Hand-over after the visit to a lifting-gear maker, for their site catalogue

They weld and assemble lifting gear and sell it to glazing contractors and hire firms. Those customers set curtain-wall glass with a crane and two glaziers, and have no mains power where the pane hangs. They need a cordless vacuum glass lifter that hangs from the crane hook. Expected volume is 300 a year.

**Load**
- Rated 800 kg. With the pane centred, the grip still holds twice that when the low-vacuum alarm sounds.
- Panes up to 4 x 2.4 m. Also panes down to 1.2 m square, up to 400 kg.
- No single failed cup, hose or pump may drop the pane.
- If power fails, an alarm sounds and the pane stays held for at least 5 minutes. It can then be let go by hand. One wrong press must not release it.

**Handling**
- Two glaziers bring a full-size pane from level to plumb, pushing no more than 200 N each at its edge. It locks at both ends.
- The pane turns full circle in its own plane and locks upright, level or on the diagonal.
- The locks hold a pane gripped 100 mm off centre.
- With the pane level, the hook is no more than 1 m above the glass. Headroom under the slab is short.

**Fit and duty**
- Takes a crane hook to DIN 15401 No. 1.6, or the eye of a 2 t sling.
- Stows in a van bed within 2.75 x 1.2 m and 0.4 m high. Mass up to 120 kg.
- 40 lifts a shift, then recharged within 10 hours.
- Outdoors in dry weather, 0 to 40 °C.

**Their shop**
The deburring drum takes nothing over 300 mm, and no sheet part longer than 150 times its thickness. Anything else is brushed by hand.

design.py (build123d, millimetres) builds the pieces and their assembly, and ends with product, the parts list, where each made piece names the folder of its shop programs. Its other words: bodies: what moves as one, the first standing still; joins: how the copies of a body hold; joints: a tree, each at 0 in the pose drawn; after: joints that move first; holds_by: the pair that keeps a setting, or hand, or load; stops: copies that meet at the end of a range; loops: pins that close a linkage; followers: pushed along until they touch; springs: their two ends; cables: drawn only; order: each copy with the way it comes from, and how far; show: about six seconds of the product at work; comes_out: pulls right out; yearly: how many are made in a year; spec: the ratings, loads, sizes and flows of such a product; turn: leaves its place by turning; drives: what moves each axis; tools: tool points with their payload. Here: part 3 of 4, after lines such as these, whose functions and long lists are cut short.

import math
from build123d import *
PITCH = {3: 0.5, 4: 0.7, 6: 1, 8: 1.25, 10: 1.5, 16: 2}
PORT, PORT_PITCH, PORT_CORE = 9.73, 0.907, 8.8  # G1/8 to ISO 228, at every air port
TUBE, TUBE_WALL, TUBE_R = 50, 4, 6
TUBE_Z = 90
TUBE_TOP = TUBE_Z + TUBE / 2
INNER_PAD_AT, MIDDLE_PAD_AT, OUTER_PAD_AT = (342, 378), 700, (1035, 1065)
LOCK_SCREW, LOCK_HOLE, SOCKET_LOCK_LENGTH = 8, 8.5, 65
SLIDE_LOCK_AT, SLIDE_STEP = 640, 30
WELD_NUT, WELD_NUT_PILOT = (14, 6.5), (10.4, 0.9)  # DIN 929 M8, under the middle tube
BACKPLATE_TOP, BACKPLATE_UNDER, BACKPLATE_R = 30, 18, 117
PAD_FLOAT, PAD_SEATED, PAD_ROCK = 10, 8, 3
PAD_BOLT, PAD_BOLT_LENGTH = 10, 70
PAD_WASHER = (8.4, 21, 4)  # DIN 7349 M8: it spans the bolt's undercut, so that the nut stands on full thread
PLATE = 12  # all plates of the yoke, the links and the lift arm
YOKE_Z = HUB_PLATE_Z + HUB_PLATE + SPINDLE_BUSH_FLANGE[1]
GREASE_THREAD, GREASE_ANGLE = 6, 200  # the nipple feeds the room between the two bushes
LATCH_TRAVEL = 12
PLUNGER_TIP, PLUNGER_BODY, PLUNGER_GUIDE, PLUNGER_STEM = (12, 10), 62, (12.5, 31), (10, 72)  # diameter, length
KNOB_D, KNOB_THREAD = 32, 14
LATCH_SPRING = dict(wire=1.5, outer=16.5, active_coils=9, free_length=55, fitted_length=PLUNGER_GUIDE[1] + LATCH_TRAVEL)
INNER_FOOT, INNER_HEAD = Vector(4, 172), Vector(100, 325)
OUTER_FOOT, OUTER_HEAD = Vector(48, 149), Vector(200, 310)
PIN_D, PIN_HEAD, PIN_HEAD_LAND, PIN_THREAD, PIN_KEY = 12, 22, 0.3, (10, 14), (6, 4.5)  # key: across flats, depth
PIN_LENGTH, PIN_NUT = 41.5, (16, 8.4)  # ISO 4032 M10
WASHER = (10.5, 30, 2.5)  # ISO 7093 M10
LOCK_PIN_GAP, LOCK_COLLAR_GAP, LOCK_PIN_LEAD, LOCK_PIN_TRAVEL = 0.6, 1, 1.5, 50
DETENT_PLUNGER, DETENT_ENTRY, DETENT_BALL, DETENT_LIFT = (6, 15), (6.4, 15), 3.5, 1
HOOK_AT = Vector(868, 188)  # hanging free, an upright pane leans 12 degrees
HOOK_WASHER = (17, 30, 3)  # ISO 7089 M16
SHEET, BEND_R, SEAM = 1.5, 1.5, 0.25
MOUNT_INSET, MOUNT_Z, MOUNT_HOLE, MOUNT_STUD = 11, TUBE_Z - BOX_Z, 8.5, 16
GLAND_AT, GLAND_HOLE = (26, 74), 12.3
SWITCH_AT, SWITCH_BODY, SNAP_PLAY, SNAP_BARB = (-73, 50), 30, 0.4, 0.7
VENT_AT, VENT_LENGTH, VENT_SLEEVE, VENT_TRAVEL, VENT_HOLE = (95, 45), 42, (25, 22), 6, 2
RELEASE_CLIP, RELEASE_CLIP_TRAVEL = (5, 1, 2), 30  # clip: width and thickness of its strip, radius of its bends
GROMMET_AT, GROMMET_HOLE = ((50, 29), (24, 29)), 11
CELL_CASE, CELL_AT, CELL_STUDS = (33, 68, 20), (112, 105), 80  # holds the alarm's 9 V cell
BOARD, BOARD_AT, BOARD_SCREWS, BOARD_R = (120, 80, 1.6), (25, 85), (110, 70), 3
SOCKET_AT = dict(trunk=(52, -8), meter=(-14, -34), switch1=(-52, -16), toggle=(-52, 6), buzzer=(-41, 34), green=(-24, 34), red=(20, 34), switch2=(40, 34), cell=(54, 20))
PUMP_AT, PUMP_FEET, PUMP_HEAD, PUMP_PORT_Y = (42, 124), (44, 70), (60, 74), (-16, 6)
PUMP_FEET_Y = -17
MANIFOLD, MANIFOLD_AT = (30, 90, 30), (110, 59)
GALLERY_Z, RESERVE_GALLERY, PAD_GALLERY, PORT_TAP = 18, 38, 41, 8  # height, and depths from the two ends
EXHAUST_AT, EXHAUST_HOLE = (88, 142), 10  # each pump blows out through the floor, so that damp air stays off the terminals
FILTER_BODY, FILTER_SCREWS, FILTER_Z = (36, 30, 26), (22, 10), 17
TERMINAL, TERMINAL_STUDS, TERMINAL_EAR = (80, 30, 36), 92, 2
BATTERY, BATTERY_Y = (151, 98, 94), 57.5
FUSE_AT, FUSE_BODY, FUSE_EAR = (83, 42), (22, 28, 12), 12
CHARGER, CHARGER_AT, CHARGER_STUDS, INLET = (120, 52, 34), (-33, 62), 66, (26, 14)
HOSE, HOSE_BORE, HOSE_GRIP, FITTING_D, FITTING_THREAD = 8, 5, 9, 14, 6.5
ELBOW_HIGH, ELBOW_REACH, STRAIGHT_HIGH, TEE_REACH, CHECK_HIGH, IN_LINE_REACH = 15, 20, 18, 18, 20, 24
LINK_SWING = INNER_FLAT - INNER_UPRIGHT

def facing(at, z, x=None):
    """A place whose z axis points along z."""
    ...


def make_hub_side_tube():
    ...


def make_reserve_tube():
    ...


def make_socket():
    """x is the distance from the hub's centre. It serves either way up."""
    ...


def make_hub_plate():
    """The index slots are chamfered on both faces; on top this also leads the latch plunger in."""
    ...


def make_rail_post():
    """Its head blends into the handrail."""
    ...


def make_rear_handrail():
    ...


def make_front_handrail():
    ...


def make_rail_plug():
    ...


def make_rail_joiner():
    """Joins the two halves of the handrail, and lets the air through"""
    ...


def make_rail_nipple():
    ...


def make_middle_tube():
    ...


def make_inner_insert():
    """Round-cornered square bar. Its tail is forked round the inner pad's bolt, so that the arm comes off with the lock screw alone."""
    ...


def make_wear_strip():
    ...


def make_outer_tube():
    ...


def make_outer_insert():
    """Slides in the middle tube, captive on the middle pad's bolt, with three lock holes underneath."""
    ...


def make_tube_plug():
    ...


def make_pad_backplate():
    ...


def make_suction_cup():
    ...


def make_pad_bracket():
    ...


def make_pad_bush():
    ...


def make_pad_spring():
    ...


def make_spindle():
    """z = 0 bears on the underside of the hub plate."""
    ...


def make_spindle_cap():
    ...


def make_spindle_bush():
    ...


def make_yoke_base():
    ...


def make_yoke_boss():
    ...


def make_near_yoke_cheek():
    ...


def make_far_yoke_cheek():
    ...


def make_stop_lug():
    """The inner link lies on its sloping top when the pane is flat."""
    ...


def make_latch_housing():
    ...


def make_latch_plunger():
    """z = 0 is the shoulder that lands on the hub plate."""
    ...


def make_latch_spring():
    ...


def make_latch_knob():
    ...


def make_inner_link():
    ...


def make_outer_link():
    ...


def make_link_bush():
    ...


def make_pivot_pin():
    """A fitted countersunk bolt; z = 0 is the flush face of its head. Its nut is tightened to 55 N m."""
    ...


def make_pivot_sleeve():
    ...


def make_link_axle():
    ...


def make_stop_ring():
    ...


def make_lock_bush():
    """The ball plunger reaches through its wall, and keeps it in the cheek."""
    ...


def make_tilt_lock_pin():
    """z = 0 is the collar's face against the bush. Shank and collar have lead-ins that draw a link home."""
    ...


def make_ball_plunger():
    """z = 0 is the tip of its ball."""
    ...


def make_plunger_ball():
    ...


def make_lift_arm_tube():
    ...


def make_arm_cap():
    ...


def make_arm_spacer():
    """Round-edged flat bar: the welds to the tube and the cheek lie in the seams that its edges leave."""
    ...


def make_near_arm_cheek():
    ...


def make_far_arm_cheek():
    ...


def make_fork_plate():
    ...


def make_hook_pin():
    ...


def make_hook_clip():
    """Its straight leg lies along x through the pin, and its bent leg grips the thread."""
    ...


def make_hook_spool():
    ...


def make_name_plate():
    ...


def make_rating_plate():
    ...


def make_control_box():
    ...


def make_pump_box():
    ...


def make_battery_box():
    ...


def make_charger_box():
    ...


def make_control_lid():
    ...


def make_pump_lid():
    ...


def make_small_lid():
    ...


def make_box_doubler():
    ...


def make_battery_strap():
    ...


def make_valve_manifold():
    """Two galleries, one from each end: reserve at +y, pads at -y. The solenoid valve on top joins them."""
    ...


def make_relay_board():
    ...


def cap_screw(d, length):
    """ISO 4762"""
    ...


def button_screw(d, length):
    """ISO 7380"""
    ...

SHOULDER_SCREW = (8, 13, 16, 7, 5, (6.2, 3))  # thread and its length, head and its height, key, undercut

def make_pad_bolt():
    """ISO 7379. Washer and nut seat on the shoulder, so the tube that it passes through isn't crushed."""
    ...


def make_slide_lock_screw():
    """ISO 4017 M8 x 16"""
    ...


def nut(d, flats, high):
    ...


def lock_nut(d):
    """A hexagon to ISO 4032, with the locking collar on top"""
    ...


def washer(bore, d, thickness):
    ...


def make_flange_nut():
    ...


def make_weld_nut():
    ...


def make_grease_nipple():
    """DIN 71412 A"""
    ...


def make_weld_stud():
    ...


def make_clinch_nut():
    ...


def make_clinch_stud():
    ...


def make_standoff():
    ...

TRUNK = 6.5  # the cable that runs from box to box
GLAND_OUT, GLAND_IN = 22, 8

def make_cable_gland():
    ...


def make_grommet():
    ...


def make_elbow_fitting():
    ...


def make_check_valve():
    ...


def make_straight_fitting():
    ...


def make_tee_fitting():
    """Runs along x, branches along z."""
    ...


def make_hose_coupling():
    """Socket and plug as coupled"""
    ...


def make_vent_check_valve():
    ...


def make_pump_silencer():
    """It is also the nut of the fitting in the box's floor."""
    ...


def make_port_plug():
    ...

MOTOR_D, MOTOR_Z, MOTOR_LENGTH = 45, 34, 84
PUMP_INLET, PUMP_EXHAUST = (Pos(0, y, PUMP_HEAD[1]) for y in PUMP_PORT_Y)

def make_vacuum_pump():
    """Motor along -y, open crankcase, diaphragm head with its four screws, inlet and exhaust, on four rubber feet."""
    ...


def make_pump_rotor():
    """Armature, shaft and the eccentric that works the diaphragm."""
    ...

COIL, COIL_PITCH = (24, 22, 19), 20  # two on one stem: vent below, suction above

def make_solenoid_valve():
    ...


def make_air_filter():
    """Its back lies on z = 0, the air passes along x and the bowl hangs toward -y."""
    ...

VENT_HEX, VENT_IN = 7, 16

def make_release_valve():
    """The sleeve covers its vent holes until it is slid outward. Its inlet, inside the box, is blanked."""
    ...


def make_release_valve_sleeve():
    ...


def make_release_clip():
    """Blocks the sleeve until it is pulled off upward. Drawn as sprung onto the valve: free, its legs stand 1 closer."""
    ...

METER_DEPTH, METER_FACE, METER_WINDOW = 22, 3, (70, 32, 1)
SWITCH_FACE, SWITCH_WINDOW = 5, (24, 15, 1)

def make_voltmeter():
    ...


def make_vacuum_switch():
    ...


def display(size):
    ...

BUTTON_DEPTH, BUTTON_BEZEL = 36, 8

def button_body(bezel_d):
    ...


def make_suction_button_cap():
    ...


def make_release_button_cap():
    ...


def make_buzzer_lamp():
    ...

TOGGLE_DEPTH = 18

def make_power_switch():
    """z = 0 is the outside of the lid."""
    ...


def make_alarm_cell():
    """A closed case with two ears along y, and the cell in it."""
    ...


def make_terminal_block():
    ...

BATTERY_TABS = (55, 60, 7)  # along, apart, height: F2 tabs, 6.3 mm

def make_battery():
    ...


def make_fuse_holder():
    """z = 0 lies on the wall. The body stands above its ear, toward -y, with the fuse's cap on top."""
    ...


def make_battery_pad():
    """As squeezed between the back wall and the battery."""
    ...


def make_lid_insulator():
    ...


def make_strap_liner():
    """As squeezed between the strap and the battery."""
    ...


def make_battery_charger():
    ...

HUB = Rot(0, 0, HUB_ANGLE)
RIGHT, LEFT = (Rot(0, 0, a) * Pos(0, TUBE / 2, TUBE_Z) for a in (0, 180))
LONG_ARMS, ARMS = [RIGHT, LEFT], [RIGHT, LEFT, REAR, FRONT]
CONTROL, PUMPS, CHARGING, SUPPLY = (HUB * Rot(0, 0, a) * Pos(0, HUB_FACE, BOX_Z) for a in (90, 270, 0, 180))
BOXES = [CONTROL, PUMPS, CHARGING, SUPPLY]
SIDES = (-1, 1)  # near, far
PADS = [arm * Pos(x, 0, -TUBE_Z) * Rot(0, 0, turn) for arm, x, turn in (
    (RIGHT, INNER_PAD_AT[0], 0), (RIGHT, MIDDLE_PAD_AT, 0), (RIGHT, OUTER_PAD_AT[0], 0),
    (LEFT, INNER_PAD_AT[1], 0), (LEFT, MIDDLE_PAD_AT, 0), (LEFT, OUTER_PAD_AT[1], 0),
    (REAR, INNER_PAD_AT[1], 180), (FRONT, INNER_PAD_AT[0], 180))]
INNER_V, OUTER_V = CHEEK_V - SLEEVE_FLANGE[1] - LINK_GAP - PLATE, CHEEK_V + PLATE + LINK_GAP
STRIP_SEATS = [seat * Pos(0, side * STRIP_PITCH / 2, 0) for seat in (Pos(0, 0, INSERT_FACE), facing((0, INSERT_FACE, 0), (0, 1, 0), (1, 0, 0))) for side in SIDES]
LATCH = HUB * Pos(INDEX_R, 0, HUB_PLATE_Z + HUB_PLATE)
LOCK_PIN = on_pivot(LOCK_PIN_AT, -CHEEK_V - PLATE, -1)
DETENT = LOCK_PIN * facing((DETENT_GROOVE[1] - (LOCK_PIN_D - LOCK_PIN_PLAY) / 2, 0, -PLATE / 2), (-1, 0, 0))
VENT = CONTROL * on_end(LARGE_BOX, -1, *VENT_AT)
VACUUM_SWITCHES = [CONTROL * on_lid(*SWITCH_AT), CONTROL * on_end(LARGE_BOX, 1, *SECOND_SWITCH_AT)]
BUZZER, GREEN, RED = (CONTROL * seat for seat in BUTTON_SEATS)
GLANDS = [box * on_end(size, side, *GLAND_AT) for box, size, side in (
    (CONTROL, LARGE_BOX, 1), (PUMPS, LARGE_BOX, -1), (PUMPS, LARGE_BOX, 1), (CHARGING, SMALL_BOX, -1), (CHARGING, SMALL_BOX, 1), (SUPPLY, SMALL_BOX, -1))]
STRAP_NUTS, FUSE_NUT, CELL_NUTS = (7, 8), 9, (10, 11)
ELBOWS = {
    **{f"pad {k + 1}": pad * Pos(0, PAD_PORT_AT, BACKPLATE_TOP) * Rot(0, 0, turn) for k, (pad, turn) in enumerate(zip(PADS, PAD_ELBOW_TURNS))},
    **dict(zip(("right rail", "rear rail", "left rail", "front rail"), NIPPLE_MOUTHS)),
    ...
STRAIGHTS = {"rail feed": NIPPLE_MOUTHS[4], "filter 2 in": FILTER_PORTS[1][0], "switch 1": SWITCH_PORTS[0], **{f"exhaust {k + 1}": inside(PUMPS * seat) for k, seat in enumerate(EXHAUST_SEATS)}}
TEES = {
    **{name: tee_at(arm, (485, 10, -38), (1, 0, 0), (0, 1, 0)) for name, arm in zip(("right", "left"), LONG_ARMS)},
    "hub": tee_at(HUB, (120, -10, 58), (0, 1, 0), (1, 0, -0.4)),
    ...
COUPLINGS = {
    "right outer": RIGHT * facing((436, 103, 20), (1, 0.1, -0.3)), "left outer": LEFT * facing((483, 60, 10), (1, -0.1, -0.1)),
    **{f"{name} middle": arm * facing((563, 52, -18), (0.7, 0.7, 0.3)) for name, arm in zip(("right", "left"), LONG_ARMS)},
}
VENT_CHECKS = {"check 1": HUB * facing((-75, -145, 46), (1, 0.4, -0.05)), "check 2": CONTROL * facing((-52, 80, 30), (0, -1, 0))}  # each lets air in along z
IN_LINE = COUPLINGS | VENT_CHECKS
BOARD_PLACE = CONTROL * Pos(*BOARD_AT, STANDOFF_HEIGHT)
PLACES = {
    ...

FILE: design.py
    "Battery charger": [CHARGING * Pos(*CHARGER_AT, SHEET)],
    "Elbow fitting": list(ELBOWS.values()), "Straight fitting": list(STRAIGHTS.values()), "Tee fitting": list(TEES.values()),
    "Hose coupling": list(COUPLINGS.values()), "Vent check valve": list(VENT_CHECKS.values()),
}


def placed(piece, name):
    return [at * piece for at in PLACES[name]]


if __name__ == "__main__":
    assembly = Compound(children=[
        *placed(make_hub_plate(), "Hub plate"),  # Hub plate
        *placed(make_hub_side_tube(), "Hub side tube"),  # Hub side tube
        *placed(make_reserve_tube(), "Reserve tube"),  # Reserve tube
        *placed(make_socket(), "Socket"),  # Socket
        *placed(make_weld_stud(), "Weld stud"),  # Weld stud
        *placed(make_rail_post(), "Rail post"),  # Rail post
        *placed(make_rear_handrail(), "Rear handrail"),  # Rear handrail
        *placed(make_front_handrail(), "Front handrail"),  # Front handrail
        *placed(make_rail_joiner(), "Rail joiner"),  # Rail joiner
        *placed(make_rail_plug(), "Rail plug"),  # Rail plug
        *placed(make_rail_nipple(), "Rail nipple"),  # Rail nipple
        *placed(make_middle_tube(), "Middle tube"),  # Middle tube
        *placed(make_inner_insert(), "Inner insert"),  # Inner insert
        *placed(make_outer_tube(), "Outer tube"),  # Outer tube
        *placed(make_outer_insert(), "Outer insert"),  # Outer insert
        *placed(make_wear_strip(), "Wear strip"),  # Wear strip
        *placed(make_tube_plug(), "Tube plug"),  # Tube plug
        *placed(cap_screw(LOCK_SCREW, SOCKET_LOCK_LENGTH), "Socket lock screw"),  # Socket lock screw
        *placed(lock_nut(LOCK_SCREW), "Socket lock nut"),  # Socket lock nut
        *placed(make_weld_nut(), "Weld nut"),  # Weld nut
        *placed(make_slide_lock_screw(), "Slide lock screw"),  # Slide lock screw
        *placed(make_pad_backplate(), "Pad backplate"),  # Pad backplate
        *placed(make_suction_cup(), "Suction cup"),  # Suction cup
        *placed(make_pad_bracket(), "Pad bracket"),  # Pad bracket
        *placed(cap_screw(8, 20), "Bracket screw, thread lock"),  # Bracket screw, thread lock
        *placed(make_pad_spring(), "Pad spring"),  # Pad spring
        *placed(make_pad_bush(), "Pad bush"),  # Pad bush
        *placed(make_pad_bolt(), "Pad bolt"),  # Pad bolt
        *placed(washer(*PAD_WASHER), "Pad washer"),  # Pad washer
        *placed(nut(8, 13, 6.8), "Pad nut, thread lock"),  # Pad nut, thread lock
        *placed(make_spindle(), "Spindle"),  # Spindle
        *placed(cap_screw(10, 20), "Spindle screw, thread lock"),  # Spindle screw, thread lock
        *placed(make_spindle_cap(), "Spindle cap"),  # Spindle cap
        *placed(cap_screw(8, 25), "Cap screw, thread lock"),  # Cap screw, thread lock
        *placed(make_spindle_bush(), "Spindle bush"),  # Spindle bush
        *placed(make_yoke_base(), "Yoke base"),  # Yoke base
        *placed(make_yoke_boss(), "Yoke boss"),  # Yoke boss
        *placed(make_grease_nipple(), "Grease nipple"),  # Grease nipple
        *placed(make_near_yoke_cheek(), "Near yoke cheek"),  # Near yoke cheek
        *placed(make_far_yoke_cheek(), "Far yoke cheek"),  # Far yoke cheek
        *placed(make_stop_lug(), "Stop lug"),  # Stop lug
        *placed(make_latch_housing(), "Latch housing"),  # Latch housing
        *placed(make_latch_plunger(), "Latch plunger"),  # Latch plunger
        *placed(make_latch_spring(), "Latch spring"),  # Latch spring
        *placed(make_latch_knob(), "Latch knob"),  # Latch knob
        *placed(make_inner_link(), "Inner link"),  # Inner link
        *placed(make_outer_link(), "Outer link"),  # Outer link
        *placed(make_link_bush(), "Link bush"),  # Link bush
        *placed(make_pivot_pin(), "Pivot pin"),  # Pivot pin
        *placed(make_pivot_sleeve(), "Pivot sleeve"),  # Pivot sleeve
        *placed(make_stop_ring(), "Stop ring"),  # Stop ring
        *placed(make_link_axle(), "Link axle"),  # Link axle
        *placed(washer(*WASHER), "Pivot washer"),  # Pivot washer
        *placed(nut(PIN_THREAD[0], *PIN_NUT), "Pivot nut, thread lock"),  # Pivot nut, thread lock
        *placed(cap_screw(10, 20), "Axle screw, thread lock"),  # Axle screw, thread lock
        *placed(make_lock_bush(), "Lock bush"),  # Lock bush
        *placed(make_tilt_lock_pin(), "Tilt lock pin"),  # Tilt lock pin
        *placed(make_ball_plunger(), "Ball plunger"),  # Ball plunger
        *placed(make_plunger_ball(), "Plunger ball"),  # Plunger ball
        *placed(make_lift_arm_tube(), "Lift arm tube"),  # Lift arm tube
        *placed(make_arm_cap(), "Arm cap"),  # Arm cap
        *placed(make_arm_spacer(), "Arm spacer"),  # Arm spacer
        *placed(make_near_arm_cheek(), "Near arm cheek"),  # Near arm cheek
        *placed(make_far_arm_cheek(), "Far arm cheek"),  # Far arm cheek
        *placed(make_fork_plate(), "Fork plate"),  # Fork plate
        *placed(make_hook_pin(), "Hook pin"),  # Hook pin
        *placed(make_hook_spool(), "Hook spool"),  # Hook spool
        *placed(washer(*HOOK_WASHER), "Hook washer"),  # Hook washer
        *placed(lock_nut(16), "Hook nut"),  # Hook nut
        *placed(make_hook_clip(), "Hook clip"),  # Hook clip
        *placed(make_name_plate(), "Name plate"),  # Name plate
        *placed(button_screw(3, 6), "Plate screw"),  # Plate screw
        *placed(make_control_box(), "Control box"),  # Control box
        *placed(make_pump_box(), "Pump box"),  # Pump box
        *placed(make_charger_box(), "Charger box"),  # Charger box
        *placed(make_battery_box(), "Battery box"),  # Battery box
        *placed(make_control_lid(), "Control lid"),  # Control lid
        *placed(make_pump_lid(), "Pump lid"),  # Pump lid
        *placed(make_small_lid(), "Small lid"),  # Small lid
        *placed(make_rating_plate(), "Rating plate"),  # Rating plate
        *placed(make_box_doubler(), "Box doubler"),  # Box doubler
        *placed(make_flange_nut(), "Flange nut"),  # Flange nut
        *placed(make_clinch_nut(), "Clinch nut"),  # Clinch nut
        *placed(button_screw(4, 8), "Lid screw"),  # Lid screw
        *placed(make_clinch_stud(), "Clinch stud"),  # Clinch stud
        *placed(lock_nut(4), "Lock nut M4"),  # Lock nut M4
        *placed(make_cable_gland(), "Cable gland"),  # Cable gland
        *placed(nut(12, 17, 4), "Gland nut"),  # Gland nut
        *placed(make_grommet(), "Grommet"),  # Grommet
        *placed(make_alarm_cell(), "Alarm cell"),  # Alarm cell
        *placed(make_standoff(), "Standoff"),  # Standoff
        *placed(make_relay_board(), "Relay board"),  # Relay board
        *placed(button_screw(3, 6), "Board screw"),  # Board screw
        *placed(make_buzzer_lamp(), "Buzzer lamp"),  # Buzzer lamp
        *placed(button_body(29), "Suction button"),  # Suction button
        *placed(make_suction_button_cap(), "Suction button cap"),  # Suction button cap
        *placed(button_body(26), "Release button"),  # Release button
        *placed(make_release_button_cap(), "Release button cap"),  # Release button cap
        *placed(nut(22, 25, 4), "Panel nut"),  # Panel nut
        *placed(make_power_switch(), "Power switch"),  # Power switch
        *placed(nut(6, 8, 2), "Switch nut"),  # Switch nut
        *placed(make_voltmeter(), "Voltmeter"),  # Voltmeter
        *placed(display(METER_WINDOW), "Voltmeter display"),  # Voltmeter display
        *placed(make_vacuum_switch(), "Vacuum switch"),  # Vacuum switch
        *placed(display(SWITCH_WINDOW), "Vacuum switch display"),  # Vacuum switch display
        *placed(make_release_valve(), "Release valve"),  # Release valve
        *placed(make_release_valve_sleeve(), "Release valve sleeve"),  # Release valve sleeve
        *placed(make_release_clip(), "Release clip"),  # Release clip
        *placed(make_vacuum_pump(), "Vacuum pump"),  # Vacuum pump
        *placed(make_pump_rotor(), "Pump rotor"),  # Pump rotor
        *placed(make_pump_silencer(), "Pump silencer"),  # Pump silencer
        *placed(make_valve_manifold(), "Valve manifold"),  # Valve manifold
        *placed(button_screw(4, 8), "Floor screw, thread lock"),  # Floor screw, thread lock
        *placed(make_solenoid_valve(), "Solenoid valve"),  # Solenoid valve
        *placed(cap_screw(4, 30), "Valve screw"),  # Valve screw
        *placed(make_check_valve(), "Check valve"),  # Check valve
        *placed(make_port_plug(), "Port plug"),  # Port plug
        *placed(make_air_filter(), "Air filter"),  # Air filter
        *placed(cap_screw(4, 30), "Filter screw"),  # Filter screw
        *placed(make_terminal_block(), "Terminal block"),  # Terminal block
        *placed(make_battery(), "Battery"),  # Battery
        *placed(make_fuse_holder(), "Fuse holder"),  # Fuse holder
        *placed(make_battery_pad(), "Battery pad"),  # Battery pad
        *placed(make_battery_strap(), "Battery strap"),  # Battery strap
        *placed(make_strap_liner(), "Strap liner"),  # Strap liner
        *placed(make_lid_insulator(), "Lid insulator"),  # Lid insulator
        *placed(make_battery_charger(), "Battery charger"),  # Battery charger
        *placed(make_elbow_fitting(), "Elbow fitting"),  # Elbow fitting
        *placed(make_straight_fitting(), "Straight fitting"),  # Straight fitting
        *placed(make_tee_fitting(), "Tee fitting"),  # Tee fitting
        *placed(make_hose_coupling(), "Hose coupling"),  # Hose coupling
        *placed(make_vent_check_valve(), "Vent check valve"),  # Vent check valve
    ])


# ---------------------------------------------------------------- hoses and cables

def spot(place, at=(0, 0, 0)):
    return [round(v, 3) for v in (place * Pos(at)).position]


def toward(place, way=(0, 0, 1)):
    return [round(v, 5) for v in (place * Pos(Vector(way).normalized())).position - place.position]


def via(place, *points, body="frame"):
    """Points on a cable's way, each (x, y, z) or (x, y, z, dx, dy, dz), in the coordinates of place."""
    return [[body, spot(place, p[:3]), toward(place, p[3:]) if len(p) > 3 else None] for p in points]


def backward(points):
    return [[body, at, way and [-v for v in way]] for body, at, way in points[::-1]]


def coil(place, start, end, radius, first, last, body="frame"):
    """A coiled hose about the line from start to end along x, from the angle first to the angle last."""
    count = round(abs(last - first) / 45)
    rise = (Vector(end) - Vector(start)) / math.radians(abs(last - first))
    points = []
    for k in range(count + 1):
        a = math.radians(first + (last - first) * k / count)
        at = Vector(start) + (Vector(end) - Vector(start)) * (k / count) + Vector(0, math.cos(a), math.sin(a)) * radius
        points.append((*at, *(rise + Vector(0, -math.sin(a), math.cos(a)) * math.copysign(radius, last - first))))
    return via(place, *points, body=body)


def cable(d, finish, *parts):
    points = [p for part in parts for p in part]
    for before, here, after in zip(points, points[1:], points[2:]):
        if here[2] is None:
            come, go = (Vector(b[1]) - Vector(a[1]) for a, b in ((before, here), (here, after)))
            here[2] = toward(Pos(), come.normalized() * go.length + go.normalized() * come.length)
    return {"d": d, "finish": finish, "through": points}


def hose(finish, start, *parts):
    """From one fitting's mouth to another's; the last part is the mouth at which it ends."""
    return cable(HOSE, finish, start, *parts[:-1], backward(parts[-1]))

def elbow(name):
    return via(ELBOWS[name], (ELBOW_REACH, 0, ELBOW_HIGH, 1, 0, 0), body=name if name.startswith("pad") else "frame")


def straight(name):
    return via(STRAIGHTS[name], (0, 0, STRAIGHT_HIGH, 0, 0, 1))


def tee(name, end):
    way = {"in": (-1, 0, 0), "out": (1, 0, 0), "branch": (0, 0, 1)}[end]
    return via(TEES[name], *[(*(Vector(way) * reach), *way) for reach in (TEE_REACH - HOSE_GRIP, TEE_REACH)])


def through(name, end):
    """One end of a coupling or an in-line check valve."""
    way = {"in": -1, "out": 1}[end]
    return via(IN_LINE[name], *[(0, 0, way * reach, 0, 0, way) for reach in (IN_LINE_REACH - HOSE_GRIP, IN_LINE_REACH)])


def out_of(place):
    """Through a gland, from inside the box."""
    return via(place, (0, 0, -GLAND_IN, 0, 0, 1), (0, 0, GLAND_OUT, 0, 0, 1))


def into_grommet(k):
    return via(PLACES["Grommet"][k], (0, 0, 2, 0, 0, -1), (0, 0, -SHEET - 2, 0, 0, -1))


BLACK, BLUE, LEAD = "#151515 plastic", "#1d6fd1 plastic", "black rubber"
COIL_R = 25
RISING = facing((0, 0, 0), (1, 0, 0), (0, 0, -1))  # for a coil about a vertical line: x is down, y is y, z is x


def pad_hoses():
    """Circuit 1 comes down from the handrail. Circuit 2 comes from the hub along the underside of each long arm"""
    return [
        hose(BLACK, elbow("right rail"), via(RIGHT, (332, 76, 57, 0, -0.2, -1), (362, 76, 30, 1, 0.2, -0.1)), through("right outer", "in")),
        hose(BLACK, through("right outer", "out"), via(RIGHT, (505, 82, 4), (575, 80, 16), (628, 92, 17), (680, 102, 18), (725, 88, 8)), coil(RIGHT, (761, 96, -15), (945, 96, -15), 18, 90, -540),
             via(RIGHT, (978, 100, 2, 1, 1, 0), (1022, 124, -20, 1, -0.1, -1), body="right extension"), elbow("pad 3")),
        hose(BLACK, elbow("left rail"), via(LEFT, (332, 86, 57, 0, 0.1, -1), (365, 88, 26, 1, 0, -0.15)), through("left outer", "in")),
        hose(BLACK, through("left outer", "out"), via(LEFT, (570, 62, 12), (652, 68, 16), (730, 72, 12), (790, 78, 0)), coil(LEFT, (847, 57, -12), (985, 57, -12), 22, 90, 540, body="left extension"), elbow("pad 6")),
        *[hose(BLACK, elbow(f"{name} rail"), coil(Rot(0, 0, turn) * RISING, (-170, 361, 134), (-62, 364, 134), COIL_R + 1, 225, last), elbow(pad))
          for name, turn, last, pad in (("rear", 0, -315, "pad 7"), ("front", 180, -360, "pad 8"))],
        *[one for name, arm, end, under_hub, under_socket, bow, inner, middle in (
            ("right", RIGHT, "out", [(118, 80, 60), (108, 165, 54)], [(275, 47, -42, 1, 0, 0)], (436, 92, -26), "pad 1", "pad 2"),
            ("left", LEFT, "in", [(82, -100, 63), (0, -148, 61), (-72, -182, 53)], [(265, 14, -36), (300, 18, -37), (352, 43, -41)], (458, 68, -40), "pad 4", "pad 5")) for one in (
            hose(BLACK, tee("hub", end), via(HUB, *under_hub), via(arm, *under_socket, (400, 44, -41, 1, -0.1, 0)), tee(name, "in")),
            hose(BLACK, tee(name, "branch"), via(arm, bow), elbow(inner)),
            hose(BLACK, tee(name, "out"), through(f"{name} middle", "in")),
            hose(BLACK, through(f"{name} middle", "out"), coil(arm, (606, 104, -22), (696, 97, -20), COIL_R, 90, -1125), elbow(middle)))],
    ]


def circuit_hoses():
    return [
        *[hose(BLUE, via(valve, (ELBOW_REACH, 0, CHECK_HIGH, 1, 0, 0)), elbow(f"pump {n}")) for n, valve in enumerate(PLACES["Check valve"], 1)],
        *[hose(BLUE, elbow(f"exhaust {n}"), via(PUMPS, (side * EXHAUST_AT[0], 138, 62, 0, 0.2, -1)), straight(f"exhaust {n}")) for n, side in ((1, 1), (2, -1))],
        hose(BLUE, elbow("reserve 1"), via(HUB, (255, -48, 22, -1, 0, 0), (222, -48, 23, -1, 0, 0.1), (185, -10, 40, 0, 1, 0.4)), elbow("reserve tube 1")),
        hose(BLUE, elbow("reserve 2"), via(HUB, (255, 50, 31.5, -1, 0, 0), (190, 40, 29, -1, -0.1, 0), (0, 5, 46)), elbow("reserve tube 2")),
        hose(BLUE, elbow("feed 1"), via(HUB, (192, -150, 48, 0.2, -1, 0.3)), via(Pos(), (38, -310, 56), (44, -375, 58), (85, -405, 60, 1, 0, 0)), elbow("filter 1 in")),
        hose(BLUE, elbow("filter 1 out"), straight("rail feed")),
        hose(BLUE, elbow("feed 2"), via(PUMPS, (-134, 100, -14, 0, 1, 0), (-128, 148, -12, 0.1, 1, 0.25)), straight("filter 2 in")),
        hose(BLUE, elbow("filter 2 out"), via(HUB, (342, 20, 24, -1, -0.1, -0.1), (230, 8, 24), (180, 0, 29)), tee("hub", "branch")),
        hose(BLUE, elbow("sense 1"), via(HUB, (195, -72, 33), (90, -86, 42)), tee("vent 1", "in")),
        hose(BLUE, tee("vent 1", "branch"), via(HUB, (-40, -70, 52), (-110, -76, 38), (-180, -76, 22), (-230, -73, 16, -1, 0, 0)), into_grommet(2), straight("switch 1")),
        hose(BLUE, elbow("sense 2"), via(HUB, (150, 75, 20), (0, -60, 32), (-150, -165, 48), (-206, -180, 53, -1, 0, 0.2)), into_grommet(1), tee("vent 2", "in")),
        hose(BLUE, tee("vent 2", "out"), via(CONTROL, (55, *GROMMET_AT[1], 1, 0, 0)), elbow("switch 2")),
        hose(BLUE, elbow("release"), tee("release", "in")),
        hose(BLUE, tee("release", "out"), via(HUB, (-205, -194.5, 54, 1, 0, -0.15), (-150, -182, 52)), through("check 1", "in")),
        hose(BLUE, through("check 1", "out"), tee("vent 1", "out")),
        hose(BLACK, tee("release", "branch"), into_grommet(0), via(CONTROL, (-108, 77, 29, 0, 1, 0), (-108, 106, 30, 0, 1, 0), (-80, 134, 30, 1, 0, 0)), through("check 2", "in")),
        hose(BLACK, through("check 2", "out"), tee("vent 2", "branch")),
    ]


def socket(name):
    return via(BOARD_PLACE, (*SOCKET_AT[name], BOARD[2] + 2, 0, 0, -1))


# Each lead from the control lid has a loop of slack, so that the lid lifts far enough to unplug it: centre, heights and angles of its two ends.
LOOP_R = 16
SERVICE_LOOPS = dict(buzzer=(-16, 92, 45, 37, 30, 315), green=(22, 117, 48, 31, 300, 585), red=(50, 96, 45, 35, 345, 60),
                     toggle=(-30, 110, 65, 30, 165, -150), meter=(44, 66, 66, 39, 255, 555), switch1=(-29, 42, 51, 38, 345, 630))


def lid_lead(d, place, at, name):
    x, y, high, low, first, last = SERVICE_LOOPS[name]
    return cable(d, LEAD, via(place, (*at, 0, 0, -1)), coil(CONTROL * RISING, (-high, y, x), (-low, y, x), LOOP_R, first, last), socket(name))


def terminal(box, x, row):
    """Into one of the two rows of a terminal block."""
    return via(box, (x, SHEET + TERMINAL[2], GLAND_AT[1] + row * (TERMINAL[1] / 2 - 5), 0, -1, 0))


def block_end(box, side, way):
    return via(box, (side * TERMINAL[0] / 2, *GLAND_AT, way, 0, 0))


def over_arm(u, v):
    """The top of a cable's arch over a socket, between two boxes."""
    return via(HUB, (u, v, TUBE_TOP + 22))


def battery_leads():
    """The two cores of the battery cable, from where its sheath ends in the gland; the plus core goes through the fuse."""
    minus_core, plus_core = (via(GLANDS[5], (0, dz, -GLAND_IN, 0, 0, -1)) for dz in (1.55, -1.55))
    minus_tab, plus_tab = ([(x, BATTERY_Y + side * BATTERY_TABS[1] / 2, SHEET + BATTERY[2] + z, 1, 0, 0) for x, z in ((-67, 6), (BATTERY_TABS[0] - 6, 5))] for side in SIDES)
    fuse_in, fuse_out = (via(PLACES["Fuse holder"][0], (side * FUSE_BODY[0] / 2, -FUSE_BODY[1] / 2, FUSE_BODY[2] / 2, -1, 0, 0)) for side in (1, -1))
    return [
        cable(3, LEAD, minus_core, via(SUPPLY, (-78, 26, 84.5, 0, 0, 1), (-78, 26, 90.5, 0, 0, 1), *minus_tab)),
        cable(3, LEAD, plus_core, via(SUPPLY, (-78.5, 35, 72, 0, 1, -0.1)), fuse_in),
        cable(3, LEAD, fuse_out, via(SUPPLY, (-86.5, 104, 67, 0.1, 0, 1), (-82, 95, 92, 0.5, -0.6, 1), *plus_tab)),
    ]


def leads():
    down, switch_lead = (0, 0, -1), (11, 11, -SWITCH_BODY)
    return [
        cable(TRUNK, LEAD, backward(socket("trunk")), via(CONTROL, (80, 66, 45)), out_of(GLANDS[0]), over_arm(-197, 222), backward(out_of(GLANDS[3])), block_end(CHARGING, -1, 1)),
        cable(TRUNK, LEAD, block_end(CHARGING, 1, 1), out_of(GLANDS[4]), over_arm(197, 222), backward(out_of(GLANDS[1])), block_end(PUMPS, -1, 1)),
        cable(TRUNK, LEAD, block_end(PUMPS, 1, 1), out_of(GLANDS[2]), over_arm(197, -222), backward(out_of(GLANDS[5]))),
        *battery_leads(),
        cable(4, LEAD, via(CHARGING, (CHARGER_AT[0] + CHARGER[0] / 2, 70, 20, 1, 0, 0), (52, 72, 42, 0, 0, 1)), terminal(CHARGING, 36, -1)),
        *[cable(4, LEAD, via(PUMPS, (side * PUMP_AT[0], 70, SHEET + MOTOR_Z + MOTOR_D / 2, 0, 0, 1)), terminal(PUMPS, side * 36, 1)) for side in SIDES],
        *[cable(4, LEAD, via(PUMPS, (side * (MANIFOLD_AT[0] - COIL[0] / 2), MANIFOLD_AT[1], 65, -side, 0, 0), (side * 42, 58, 65, -side, 0, 0)), terminal(PUMPS, side * 20, -1)) for side in SIDES],
        cable(3, LEAD, via(PLACES["Alarm cell"][0], (-10, 28, CELL_CASE[2], 0, 0, 1)), via(CONTROL, (90, 124, 33, -1, -1, 0)), socket("cell")),
        *[lid_lead(4, at, (0, 0, -BUTTON_DEPTH), name) for at, name in ((BUZZER, "buzzer"), (GREEN, "green"), (RED, "red"))],
        lid_lead(3, PLACES["Power switch"][0], (0, 0, -TOGGLE_DEPTH), "toggle"),
        lid_lead(3, PLACES["Voltmeter"][0], (0, 0, -METER_DEPTH), "meter"),
        lid_lead(4, VACUUM_SWITCHES[0], switch_lead, "switch1"),
        cable(4, LEAD, via(VACUUM_SWITCHES[1], (*switch_lead, *down)), socket("switch2")),
    ]


# ---------------------------------------------------------------- the product

def copies(name, *numbers):
    """Names of the copies of a piece: those numbered, or all."""
    return [f"{name}-{n}" for n in numbers or range(1, len(PLACES[name]) + 1)]


def all_of(*names):
    return [copy for name in names for copy in copies(name)]


def number(table, *names):
    return [list(table).index(name) + 1 for name in names]


def put(name, travel, *numbers, way=(0, 0, 1), place=None):
    """Steps that bring copies in from the direction way, in each copy's own coordinates or in those of place."""
    steps = {}
    for copy in copies(name, *numbers):
        steps.setdefault(tuple(toward(place or PLACES[name][int(copy.rpartition("-")[2]) - 1], way)), []).append(copy)
    return [{"put": names, "from": list(start), "travel": travel} for start, names in steps.items()]


def lead_in(name, numbers, *moves, place=None):
    """Steps for copies that come in round a corner; the moves lead outward, in each copy's own coordinates or in those of place."""
    return [{"put": [f"{name}-{n}"], "path": way_out(place or PLACES[name][n - 1], *moves)} for n in numbers]


def way_out(place, *moves):
    return [[round(v * Vector(move).length, 3) for v in toward(place, move)] for move in moves]


def unit(names, place, travel, way=(0, 0, 1)):
    return [{"put": names, "from": toward(place, way), "travel": travel}]


def group(name, first, *steps):
    return [{"group": name, "steps": [{"put": first if isinstance(first, list) else [first]}, *[step for some in steps for step in some]]}]


def bring(name, place, travel, way=(0, 0, 1)):
    return unit([f"@{name}"], place, travel, way)


BELOW, ALONG, BACK = (0, 0, -1), (1, 0, 0), (-1, 0, 0)
YELLOW = "#f4c41c paint"


def made(name, material, finish, **more):
    return {name: {"folder": name.lower().replace(" ", "_"), "material": material, "finish": finish, **more}}


def made_all(material, finish, *names):
    return {name: entry for one in names for name, entry in made(one, material, finish).items()}


def thread(male, d, pitch, start, end):
    return {"male": male, "d": d, "pitch": pitch, "from": list(start), "to": list(end)}


def bought(name, finish, material, grams, *threads, **more):
    return {"bought": name, "finish": finish, "material": material, "grams": grams, **({"threads": list(threads)} if threads else {}), **more}


def standard(name, finish="zinc steel"):
    return {"bought": name, "finish": finish}


PORT_STUD = thread(True, PORT, PORT_PITCH, (0, 0, 0), (0, 0, -FITTING_THREAD))
PANEL_THREAD = thread(True, 22, 1, (0, 0, 0), (0, 0, -14))
PAD_BOLT_THREAD = thread(True, SHOULDER_SCREW[0], PITCH[8], (0, 0, -PAD_BOLT_LENGTH - SHOULDER_SCREW[5][1]), (0, 0, -PAD_BOLT_LENGTH - SHOULDER_SCREW[1]))
SUCTION_BUTTON = "latching push button 22 mm, two changeover contacts, 12 V 5 A"
RELEASE_BUTTON = "momentary push button 22 mm, 12 V 5 A"
VOLTMETER = "snap-in digital panel voltmeter 12 V 0.3 W"
VACUUM_SWITCH = "snap-in digital vacuum switch and gauge 0 to -100 kPa, 12 V 0.5 W, two NPN outputs"
RELEASE_VALVE = "3/2 hand slide valve G1/8 with detents, bulkhead M12, inlet blanked"
BALL_PLUNGER = "spring ball plunger M6 x 15, 11 to 18 N, with locking patch"
VACUUM_PUMP = "diaphragm vacuum pump with suppressed DC motor, 12 V 30 W, 3000 rpm, 28 L/min, -85 kPa"
CIRCUITS = (1, 2)
PAD_NUMBERS = range(1, len(PADS) + 1)
EXTENSIONS = (("right", 1, 3, RIGHT), ("left", 2, 6, LEFT))  # name, number of its tubes, number of its outer pad, place
PAD_CARRIERS = {pad: f"{name} extension" for name, _, pad, _ in EXTENSIONS}
V_AXIS = toward(HUB, (0, -1, 0))
LOCK_TURNS = 13 * 360  # takes the slide lock screw out


def pivot(at, v=0):
    return spot(HUB, (at.X, v, at.Y))


def inside_mouth(name):
    return spot(ELBOWS[name], (ELBOW_REACH - 2, 0, ELBOW_HIGH))


def pad_mount(k):
    return copies("Pad bush", 2 * k - 1, 2 * k) + [f"{name}-{k}" for name in ("Pad bolt", "Pad washer", "Pad nut, thread lock")]


def strips(insert, n):
    """Numbers of the wear strips on copy n of the inner or the outer insert."""
    first = len(STRIP_SEATS) * (n - 1 + (len(LONG_ARMS) if insert == "Outer insert" else 0))
    return range(first + 1, first + len(STRIP_SEATS) + 1)


def fit_pins(*numbers):
    return [*put("Pivot washer", 60, *numbers, place=HUB), *put("Pivot pin", 50, *numbers), *put("Pivot nut, thread lock", 12, *numbers)]


def doublers(k):
    return lead_in("Box doubler", (2 * k + 1, 2 * k + 2), (0, 25, 0), (0, 0, 90), place=BOXES[k])


def pad_steps(k):
    return [
        *group(f"pad {k}", f"Pad backplate-{k}", put("Suction cup", 40, k, way=BELOW), put("Pad bracket", 20, k), put("Bracket screw, thread lock", 90, *range(4 * k - 3, 4 * k + 1)),
               put("Elbow fitting", 20, k), put("Pad spring", 90, k)),
        *bring(f"pad {k}", PADS[k - 1], 70, BELOW), *put("Pad bush", 15, 2 * k - 1, 2 * k), *put("Pad bolt", 95, k), *put("Pad washer", 20, k), *put("Pad nut, thread lock", 20, k)]


product = {
    "name": "Cordless vacuum glass lifter, eight suction cups, 800 kg",
    "yearly": 300,
    # The 42CrMo4 bar is bought quenched and tempered (yield 650 MPa); screws of M8 and over are class 8.8 at least. Bushes and the latch are greased when fitted.
    "pieces": {
        **made_all("structural steel S355", YELLOW, "Hub plate", "Hub side tube", "Reserve tube", "Socket", "Rail post", "Middle tube", "Inner insert", "Outer tube", "Outer insert",
                   "Yoke base", "Yoke boss", "Near yoke cheek", "Far yoke cheek", "Stop lug", "Latch housing", "Inner link", "Outer link",
                   "Lift arm tube", "Arm cap", "Arm spacer", "Near arm cheek", "Far arm cheek", "Fork plate", "Box doubler"),
        **made_all("mild steel S235", YELLOW, "Rear handrail", "Front handrail", "Rail joiner", "Rail plug", "Rail nipple", "Wear strip"),
        **made_all("steel DC01", YELLOW, "Control box", "Pump box", "Charger box", "Battery box", "Control lid", "Pump lid", "Small lid", "Battery strap"),
        **made_all("alloy steel 42CrMo4", "zinc steel", "Spindle", "Latch plunger", "Pivot pin", "Pivot sleeve", "Link axle", "Lock bush", "Hook pin"),
        **made_all("alloy steel 42CrMo4", "chrome", "Tilt lock pin"),
        **made_all("steel C45", "zinc steel", "Spindle cap", "Stop ring", "Hook spool"),
        **made_all("phosphor bronze", "phosphor bronze", "Spindle bush", "Link bush"),
        **made_all("spring steel", "zinc steel", "Pad spring", "Latch spring", "Release clip"),
        **made("Pad backplate", "aluminium A356", "aluminium"),
        **made("Suction cup", "rubber NBR", "black rubber"),
        **made("Pad bracket", "structural steel S355", "zinc steel"),
        **made("Pad bush", "free-cutting steel 11SMnPb30", "zinc steel"),
        **made("Name plate", "aluminium 5052-H32", "#8d949b anodised"),
        **made("Rating plate", "aluminium 5052-H32", "black paint"),
        **made("Valve manifold", "aluminium 6061-T6", "aluminium"),
        **made("Relay board", "FR4", "green plastic"),
        "Socket lock screw": standard(f"ISO4762 M8x{SOCKET_LOCK_LENGTH}", "blackened steel"), "Socket lock nut": standard("ISO10511 M8"), "Slide lock screw": standard("ISO4017 M8x16"),
        "Bracket screw, thread lock": standard("ISO4762 M8x20"), "Cap screw, thread lock": standard("ISO4762 M8x25"),
        "Spindle screw, thread lock": standard("ISO4762 M10x20", "blackened steel"), "Axle screw, thread lock": standard("ISO4762 M10x20", "blackened steel"),
        "Pad bolt": bought(f"shoulder screw ISO 7379 {PAD_BOLT} x {PAD_BOLT_LENGTH}", "zinc steel", "alloy steel 42CrMo4", 58, PAD_BOLT_THREAD),
        "Pad washer": bought("heavy washer DIN 7349 M8", "zinc steel", "steel", 9),
        "Pad nut, thread lock": standard("ISO4032 M8"), "Pivot nut, thread lock": standard("ISO4032 M10", "blackened steel"), "Lock nut M4": standard("ISO10511 M4"),
        "Hook washer": standard("ISO7089 M16"), "Hook nut": standard("ISO10511 M16"),
        "Hook clip": bought("R-clip DIN 11024 3 mm", "zinc steel", "spring steel", 6, flexible=True),
        "Grease nipple": bought("grease nipple DIN 71412 A M6", "zinc steel", "steel", 2, thread(True, GREASE_THREAD, PITCH[GREASE_THREAD], (0, 0, 0), (0, 0, -5))),
        "Plate screw": standard("ISO7380 M3x6", "blackened steel"), "Board screw": standard("ISO7380 M3x6", "blackened steel"),
        "Lid screw": standard("ISO7380 M4x8"), "Floor screw, thread lock": standard("ISO7380 M4x8"),
        "Valve screw": standard("ISO4762 M4x30"), "Filter screw": standard("ISO4762 M4x30"),
        "Clinch nut": standard("CLINCH M4"), "Clinch stud": standard("STUD M4x10"), "Standoff": standard("STANDOFF M3x8"),
        "Cable gland": standard("GLAND M12", "black plastic"),
        "Power switch": bought("miniature toggle switch M6, 12 V 6 A", "chrome", "brass", 5, thread(True, 6, 0.75, (0, 0, -SHEET), (0, 0, 5))),
        "Switch nut": bought("panel nut M6x0.75", "chrome", "brass", 0.4, thread(False, 6, 0.75, (0, 0, 0), (0, 0, 2))),
        "Strap liner": bought("self-adhesive EPDM foam strip 25 x 3", "black rubber", "foam", 3),
        "Battery pad": bought("self-adhesive EPDM foam pad 100 x 60 x 10", "black rubber", "foam", 6),
        "Lid insulator": bought("self-adhesive polycarbonate insulating film 0.5", "black plastic", "PC V0", 3),
        "Pivot washer": bought("washer ISO 7093 M10", "zinc steel", "steel", 12),
        "Weld stud": bought(f"weld stud ISO 13918 PT M6x{MOUNT_STUD}", "steel", "mild steel S235", 3, thread(True, 6, 1, (0, 0, 1), (0, 0, MOUNT_STUD))),
        "Weld nut": bought("hexagon weld nut DIN 929 M8", YELLOW, "mild steel S235", 6, thread(False, LOCK_SCREW, PITCH[LOCK_SCREW], (0, 0, -WELD_NUT_PILOT[1]), (0, 0, WELD_NUT[1]))),
        "Flange nut": bought("serrated flange nut DIN 6923 M6", "zinc steel", "steel", 3, thread(False, 6, 1, (0, 0, 0), (0, 0, 6))),
        "Gland nut": bought("thin lock nut M12x1.5", "nickel", "brass", 4, thread(False, 12, 1.5, (0, 0, 0), (0, 0, 4))),
        "Panel nut": bought("panel nut M22x1", "nickel", "brass", 5, thread(False, 22, 1, (0, 0, 0), (0, 0, 4))),
        "Grommet": bought("grommet 8 x 11", "black rubber", "rubber EPDM", 1),
        "Tube plug": bought("ribbed inside plug for 42 mm square bore", "black plastic", "LDPE", 9),
        "Ball plunger": bought(BALL_PLUNGER, "blackened steel", "steel", 2, thread(True, DETENT_PLUNGER[0], PITCH[6], (0, 0, DETENT_LIFT), (0, 0, DETENT_LIFT + DETENT_PLUNGER[1]))),
        "Plunger ball": bought(BALL_PLUNGER, "steel", "bearing steel 100Cr6", 0.2),
        "Latch knob": bought("ball knob DIN 319 32 M10", "black plastic", "bakelite", 22, thread(False, 10, 1.5, (0, 0, 0), (0, 0, KNOB_THREAD + 2))),
        "Elbow fitting": bought("push-in swivel elbow G1/8 to 8 mm hose", "nickel", "brass", 22, PORT_STUD),
        "Straight fitting": bought("push-in straight fitting G1/8 to 8 mm hose", "nickel", "brass", 14, PORT_STUD),
        "Tee fitting": bought("push-in tee for 8 mm hose", "nickel", "brass", 28),
        "Hose coupling": bought("quick coupling for 8 mm hose, self-sealing on both sides, with locking sleeve", "nickel", "brass", 45),
        "Vent check valve": bought("in-line diaphragm check valve for 8 mm hose, 0.7 orifice, opens at 0.5 kPa", "grey plastic", "acetal (POM)", 9),
        "Pump silencer": bought("sintered silencer, G1/8 female", "brass", "brass", 9, thread(False, PORT, PORT_PITCH, (0, 0, 0), (0, 0, PORT_TAP))),
        "Check valve": bought("elbow check valve G1/8 to 8 mm hose", "nickel", "brass", 30, PORT_STUD),
        "Port plug": bought("sealing plug G1/8", "nickel", "brass", 6, PORT_STUD),
        "Pump rotor": bought(VACUUM_PUMP, "steel", "steel", 170),
        "Vacuum pump": bought(VACUUM_PUMP, "dark grey paint", "aluminium", 550,
                              *[thread(False, 4, 0.7, (p.position.X, PUMP_FEET_Y + p.position.Y, 0), (p.position.X, PUMP_FEET_Y + p.position.Y, 8)) for p in GridLocations(*PUMP_FEET, 2, 2)],
                              *[thread(False, PORT, PORT_PITCH, spot(at), spot(at, (0, 0, -PORT_TAP))) for at in (PUMP_INLET, PUMP_EXHAUST)]),
        "Solenoid valve": bought("3/2 vacuum solenoid impulse valve, detented in both positions, two coils 12 V 4 W, sub-base with gasket", "black plastic", "aluminium", 200),
        "Air filter": bought("vacuum bowl filter G1/8 with mesh element and gasket", "aluminium", "aluminium", 75,
                             *[thread(False, PORT, PORT_PITCH, (side * FILTER_BODY[0] / 2, 0, FILTER_BODY[2] / 2), (side * (FILTER_BODY[0] / 2 - PORT_TAP), 0, FILTER_BODY[2] / 2)) for side in SIDES]),
        "Release valve": bought(RELEASE_VALVE, "nickel", "brass", 55, thread(True, 12, 1.5, (0, 0, 0), (0, 0, -VENT_IN)), thread(False, PORT, PORT_PITCH, (0, 0, VENT_LENGTH), (0, 0, VENT_LENGTH - PORT_TAP))),
        "Release valve sleeve": bought(RELEASE_VALVE, "#1d7fd8 paint", "aluminium", 17),
        "Vacuum switch": bought(VACUUM_SWITCH, "white plastic", "ABS", 40, thread(False, PORT, PORT_PITCH, (0, 0, -SWITCH_BODY), (0, 0, PORT_TAP - SWITCH_BODY))),
        "Vacuum switch display": bought(VACUUM_SWITCH, "#b9a9ac plastic", "PC", 1),
        "Voltmeter": bought(VOLTMETER, "#85898d plastic", "ABS", 55), "Voltmeter display": bought(VOLTMETER, "#3d3036 plastic", "PC", 3),
        "Suction button": bought(SUCTION_BUTTON, "chrome", "brass", 40, PANEL_THREAD), "Suction button cap": bought(SUCTION_BUTTON, "#0aa88a plastic", "PC", 2),
        "Release button": bought(RELEASE_BUTTON, "black plastic", "PA6", 22, PANEL_THREAD), "Release button cap": bought(RELEASE_BUTTON, "#dc1438 plastic", "PC", 5),
        "Buzzer lamp": bought("flashing buzzer lamp 22 mm, 12 V 0.2 W", "#9c1630 plastic", "PC", 20, PANEL_THREAD),
        "Alarm cell": bought("9 V battery 6LR61 in a closed holder with ears and lead", "black plastic", "ABS", 65),
        "Fuse holder": bought("blade fuse holder with M4 ear and 15 A fuse", "black plastic", "PA6 V0", 12),
        "Terminal block": bought("spring terminal block, 10 ways, 20 A", "grey plastic", "PA6 V0", 80),
        "Battery": bought("sealed lead-acid battery 12 V 15 Ah", "black plastic", "ABS", 4300),
        "Battery charger": bought("enclosed class II battery charger 12 V 3 A with its own inlet", "black plastic", "PC-ABS V0", 260),
    },
    "bodies": {
        "frame": ["Hub plate-1"],
        "yoke": all_of("Yoke base", "Yoke boss", "Grease nipple", "Near yoke cheek", "Far yoke cheek", "Stop lug", "Latch housing", "Spindle bush", "Stop ring", "Lock bush", "Latch spring", "Ball plunger")
        + copies("Pivot pin", 1, 2, 3, 4) + copies("Pivot sleeve", 1, 3) + copies("Pivot washer", 1, 2, 3, 4, 7, 8) + copies("Pivot nut, thread lock", 1, 2, 3, 4) + copies("Link axle", 1) + copies("Axle screw, thread lock", 1, 2),
        "rotation latch": all_of("Latch plunger", "Latch knob"),
        "tilt lock": copies("Tilt lock pin"),
        "detent ball": copies("Plunger ball"),
        "near inner link": copies("Inner link", 1) + copies("Link bush", 1, 2),
        "far inner link": copies("Inner link", 2) + copies("Link bush", 3, 4),
        "near outer link": copies("Outer link", 1) + copies("Link bush", 5, 6),
        "far outer link": copies("Outer link", 2) + copies("Link bush", 7, 8),
        "lift arm": all_of("Lift arm tube", "Arm cap", "Arm spacer", "Near arm cheek", "Far arm cheek", "Fork plate", "Hook pin", "Hook washer", "Hook nut", "Hook clip", "Name plate", "Plate screw")
        + copies("Pivot pin", 5, 6) + copies("Pivot sleeve", 2, 4) + copies("Pivot washer", 5, 6, 9, 10) + copies("Pivot nut, thread lock", 5, 6) + copies("Link axle", 2) + copies("Axle screw, thread lock", 3, 4),
        "spool": copies("Hook spool"),
        "release sleeve": copies("Release valve sleeve"),
        "release clip": copies("Release clip"),
        **{f"pump rotor {n}": copies("Pump rotor", n) for n in CIRCUITS},
        **{f"{name} extension": copies("Outer tube", n) + copies("Outer insert", n) + copies("Wear strip", *strips("Outer insert", n)) + copies("Tube plug", n) + pad_mount(pad) + copies("Pad spring", pad) for name, n, pad, _ in EXTENSIONS},
        **{f"{name} lock screw": copies("Slide lock screw", n) for name, n, _, _ in EXTENSIONS},
        **{f"pad {k}": [f"{name}-{k}" for name in ("Pad backplate", "Suction cup", "Pad bracket", "Elbow fitting")] + copies("Bracket screw, thread lock", *range(4 * k - 3, 4 * k + 1)) for k in PAD_NUMBERS},
    },
    # Welds are MIG fillets and butts, air-tight on the reserve tubes and the handrail; the studs are capacitor-discharge welded.
    # Boss and latch housing are welded on top of the yoke base only. No beads are drawn
    "joins": [
        *[["Hub plate-1", tube, "weld"] for tube in all_of("Hub side tube", "Reserve tube")],
        *[[f"Socket-{n}", tube, "weld"] for n, side, reserve in ((1, 2, 1), (2, 1, 2), (3, 2, 2), (4, 1, 1)) for tube in (f"Hub side tube-{side}", f"Reserve tube-{reserve}")],
        *[[f"Weld stud-{2 * k + n}", tube, "weld"] for k, tube in enumerate(("Reserve tube-2", "Reserve tube-1", "Hub side tube-2", "Hub side tube-1")) for n in (1, 2)],
        *[[f"Rail post-{n}", other, "weld"] for n, rail in enumerate(("Rear", "Front", "Rear", "Front"), 1) for other in (f"Socket-{n}", f"{rail} handrail-1")],
        *[[f"{rail} handrail-1", other, "weld"] for n, rail, nipples in ((1, "Rear", (1, 2)), (2, "Front", (3, 4, 5))) for other in ["Rail joiner-1", f"Rail plug-{n}", *copies("Rail nipple", *nipples)]],
        *[[f"Wear strip-{k}", f"{insert}-{n}", "weld"] for insert in ("Inner insert", "Outer insert") for n in (1, 2) for k in strips(insert, n)],
        *[[f"{tube}-{n}", f"{insert}-{n}", "weld"] for tube, insert in (("Middle tube", "Inner insert"), ("Middle tube", "Weld nut"), ("Outer tube", "Outer insert")) for n in (1, 2)],
        *[[f"Tube plug-{n}", tube, "press"] for n, tube in enumerate(copies("Outer tube") + copies("Socket", 3, 4), 1)],
        *[["Yoke base-1", other, "weld"] for other in all_of("Yoke boss", "Latch housing", "Near yoke cheek", "Far yoke cheek", "Stop lug")],
        *[["Lift arm tube-1", other, "weld"] for other in all_of("Arm cap", "Arm spacer", "Fork plate")],
        ["Arm spacer-1", "Near arm cheek-1", "weld"], ["Arm spacer-2", "Far arm cheek-1", "weld"],
        *[[f"Box doubler-{2 * k + n}", f"{box} box-1", "weld"] for k, box in enumerate(("Control", "Pump", "Charger", "Battery")) for n in (1, 2)],
        *[[bush, "Yoke boss-1", "press"] for bush in copies("Spindle bush")],
        *[[f"Link bush-{2 * k + n}", link, "press"] for k, link in enumerate(all_of("Inner link", "Outer link")) for n in (1, 2)],
        ["Lock bush-1", "Near yoke cheek-1", "press"], ["Hook clip-1", "Hook pin-1", "clamp"],
        *[[f"Suction cup-{k}", f"Pad backplate-{k}", "snap"] for k in PAD_NUMBERS],
        *[[copy, f"{box} box-1", "press"] for box, pressed in (
            ("Control", copies("Clinch nut", 1, 2, 3, 4) + copies("Standoff") + copies("Clinch stud", *CELL_NUTS)), ("Pump", copies("Clinch nut", 5, 6, 7, 8, 13, 14, 15, 16) + copies("Clinch stud", 1, 2)),
            ("Charger", copies("Clinch nut", 9, 10) + copies("Clinch stud", 3, 4, 5, 6)), ("Battery", copies("Clinch nut", 11, 12) + copies("Clinch stud", *STRAP_NUTS, FUSE_NUT))) for copy in pressed],
        *[[grommet, "Control box-1", "snap"] for grommet in copies("Grommet")],
        ["Voltmeter display-1", "Voltmeter-1", "glue"],  # the meter is bought with its window in place
        ["Voltmeter-1", "Control lid-1", "snap"], ["Vacuum switch-1", "Control lid-1", "snap"], ["Vacuum switch-2", "Control box-1", "snap"],
        *[[f"Rating plate-{n}", f"Small lid-{n}", "glue"] for n in (1, 2)], ["Battery pad-1", "Battery box-1", "glue"], ["Strap liner-1", "Battery strap-1", "glue"], ["Lid insulator-1", "Small lid-2", "glue"],
    ],
    # Only the pumps have motors. The crane lifts; the glaziers tilt and turn a light pane by the handrail, and a heavy one by its edges.
    "joints": [
        {"name": "rotation", "type": "hinge", "on": "frame", "moves": "yoke", "at": [0, 0, YOKE_Z], "axis": [0, 0, 1], "after": {"rotation latch": LATCH_TRAVEL}, "holds_by": ["Latch plunger-1", "Hub plate-1"]},
        {"name": "rotation latch", "type": "slide", "on": "yoke", "moves": "rotation latch", "at": spot(LATCH), "axis": [0, 0, 1], "range": [0, LATCH_TRAVEL]},
        {"name": "tilt lock", "type": "slide", "on": "yoke", "moves": "tilt lock", "at": spot(LOCK_PIN), "axis": V_AXIS, "range": [0, LOCK_PIN_TRAVEL], "comes_out": True, "holds_by": ["Plunger ball-1", "Tilt lock pin-1"]},
        {"name": "detent", "type": "slide", "on": "yoke", "moves": "detent ball", "at": spot(DETENT), "axis": toward(DETENT), "range": [0, DETENT_LIFT]},
        # LINK_SWING of the inner links turns the lift arm through TILT against the pane. At both ends a centred load leans lightly on the stops.
        # The lock pin holds a load that is off centre: behind the near inner link upright, behind the near outer link flat. Only the first pair is named
        {"name": "tilt", "type": "hinge", "on": "yoke", "moves": "near inner link", "at": pivot(INNER_FOOT, -INNER_V - PLATE / 2), "axis": V_AXIS, "range": [0, LINK_SWING],
         "after": {"tilt lock": LOCK_PIN_TRAVEL}, "holds_by": ["Tilt lock pin-1", "Inner link-1"]},
        {"name": "arm pivot", "type": "hinge", "on": "near inner link", "moves": "lift arm", "at": pivot(INNER_HEAD, -INNER_V - PLATE / 2), "axis": V_AXIS},
        {"name": "far inner pivot", "type": "hinge", "on": "yoke", "moves": "far inner link", "at": pivot(INNER_FOOT, INNER_V + PLATE / 2), "axis": V_AXIS},
        *[{"name": f"{name} outer pivot", "type": "hinge", "on": "yoke", "moves": f"{name} outer link", "at": pivot(OUTER_FOOT, side * (OUTER_V + PLATE / 2)), "axis": V_AXIS} for name, side in zip(("near", "far"), SIDES)],
        {"name": "hook", "type": "hinge", "on": "lift arm", "moves": "spool", "at": pivot(HOOK_AT), "axis": V_AXIS},
        *[{"name": f"pump {n}", "type": "hinge", "on": "frame", "moves": f"pump rotor {n}", "at": spot(at), "axis": toward(at)} for n, at in zip(CIRCUITS, PLACES["Pump rotor"])],
        {"name": "hand release", "type": "slide", "on": "frame", "moves": "release sleeve", "at": spot(VENT), "axis": toward(VENT), "range": [0, VENT_TRAVEL], "after": {"release clip": RELEASE_CLIP_TRAVEL},
         "holds_by": ["Release valve sleeve-1", "Release valve-1"]},
        {"name": "release clip", "type": "slide", "on": "frame", "moves": "release clip", "at": spot(PLACES["Release clip"][0]), "axis": toward(VENT, (0, 1, 0)), "range": [0, RELEASE_CLIP_TRAVEL], "comes_out": True,
         "holds_by": ["Release clip-1", "Release valve-1"]},
        *[{"name": f"{name} lock screw", "type": "screw", "on": "frame", "moves": f"{name} lock screw", "at": spot(PLACES["Slide lock screw"][n - 1]), "axis": [0, 0, -1],
           "pitch": PITCH[LOCK_SCREW], "range": [0, LOCK_TURNS], "comes_out": True} for name, n, _, _ in EXTENSIONS],
        *[{"name": f"{name} extension", "type": "slide", "on": "frame", "moves": f"{name} extension", "at": spot(arm, (MIDDLE_PAD_AT, 0, 0)), "axis": toward(arm, ALONG), "range": [-SLIDE_STEP, SLIDE_STEP],
           "after": {f"{name} lock screw": LOCK_TURNS}, "holds_by": [f"Slide lock screw-{n}", f"Outer insert-{n}"]} for name, n, _, arm in EXTENSIONS],
        *[{"name": f"pad {k}", "type": "turn-slide", "on": PAD_CARRIERS.get(k, "frame"), "moves": f"pad {k}", "at": spot(pad, (0, 0, TUBE_Z - PAD_SEATED)), "axis": [0, 0, 1], "about": toward(pad, (0, 1, 0)),
           "range": {"slide": [0, PAD_FLOAT], "turn": [-PAD_ROCK, PAD_ROCK]}, "after": {f"pad {k}.slide": PAD_SEATED}} for k, pad in zip(PAD_NUMBERS, PADS)],
    ],
    "loops": [
        {"between": ["far inner link", "lift arm"], "at": pivot(INNER_HEAD, INNER_V + PLATE / 2), "axis": V_AXIS},
        *[{"between": [f"{name} outer link", "lift arm"], "at": pivot(OUTER_HEAD, side * (OUTER_V + PLATE / 2)), "axis": V_AXIS} for name, side in zip(("near", "far"), SIDES)],
    ],
    "stops": [
        {"joint": "tilt", "at": 0, "between": ["Inner link-1", "Stop ring-1"]},
        {"joint": "tilt", "at": LINK_SWING, "between": ["Inner link-1", "Stop lug-1"]},
        {"joint": "rotation latch", "at": 0, "between": ["Latch plunger-1", "Hub plate-1"]},
        {"joint": "rotation latch", "at": LATCH_TRAVEL, "between": ["Latch plunger-1", "Latch housing-1"]},
        {"joint": "tilt lock", "at": 0, "between": ["Tilt lock pin-1", "Lock bush-1"]},
        *[{"joint": "hand release", "at": at, "between": ["Release valve sleeve-1", "Release valve-1"]} for at in (0, VENT_TRAVEL)],
        {"joint": "release clip", "at": 0, "between": ["Release clip-1", "Release valve-1"]},
        *[{"joint": f"{name} extension", "at": side * SLIDE_STEP, "between": [f"Outer insert-{n}", f"Pad bolt-{pad - 1}"]} for name, n, pad, _ in EXTENSIONS for side in SIDES],
        *[{"joint": f"pad {k}.slide", "at": at, "between": [f"Pad bracket-{k}", f"Pad bush-{2 * k}"]} for k in PAD_NUMBERS for at in (0, PAD_FLOAT)],
    ],
    "followers": [{"joint": "detent", "between": ["Plunger ball-1", "Tilt lock pin-1"], "toward": -1}],
    "springs": [
        {"copy": "Latch spring-1", "from": ["rotation latch", spot(LATCH, (0, 0, PLUNGER_BODY))], "to": ["yoke", spot(LATCH, (0, 0, PLUNGER_BODY + LATCH_SPRING["fitted_length"]))]},
        *[{"copy": f"Pad spring-{k}", "from": [f"pad {k}", spot(pad, (0, 0, BACKPLATE_TOP))], "to": [PAD_CARRIERS.get(k, "frame"), spot(pad, (0, 0, TUBE_Z - TUBE / 2))]} for k, pad in zip(PAD_NUMBERS, PADS)],
    ],
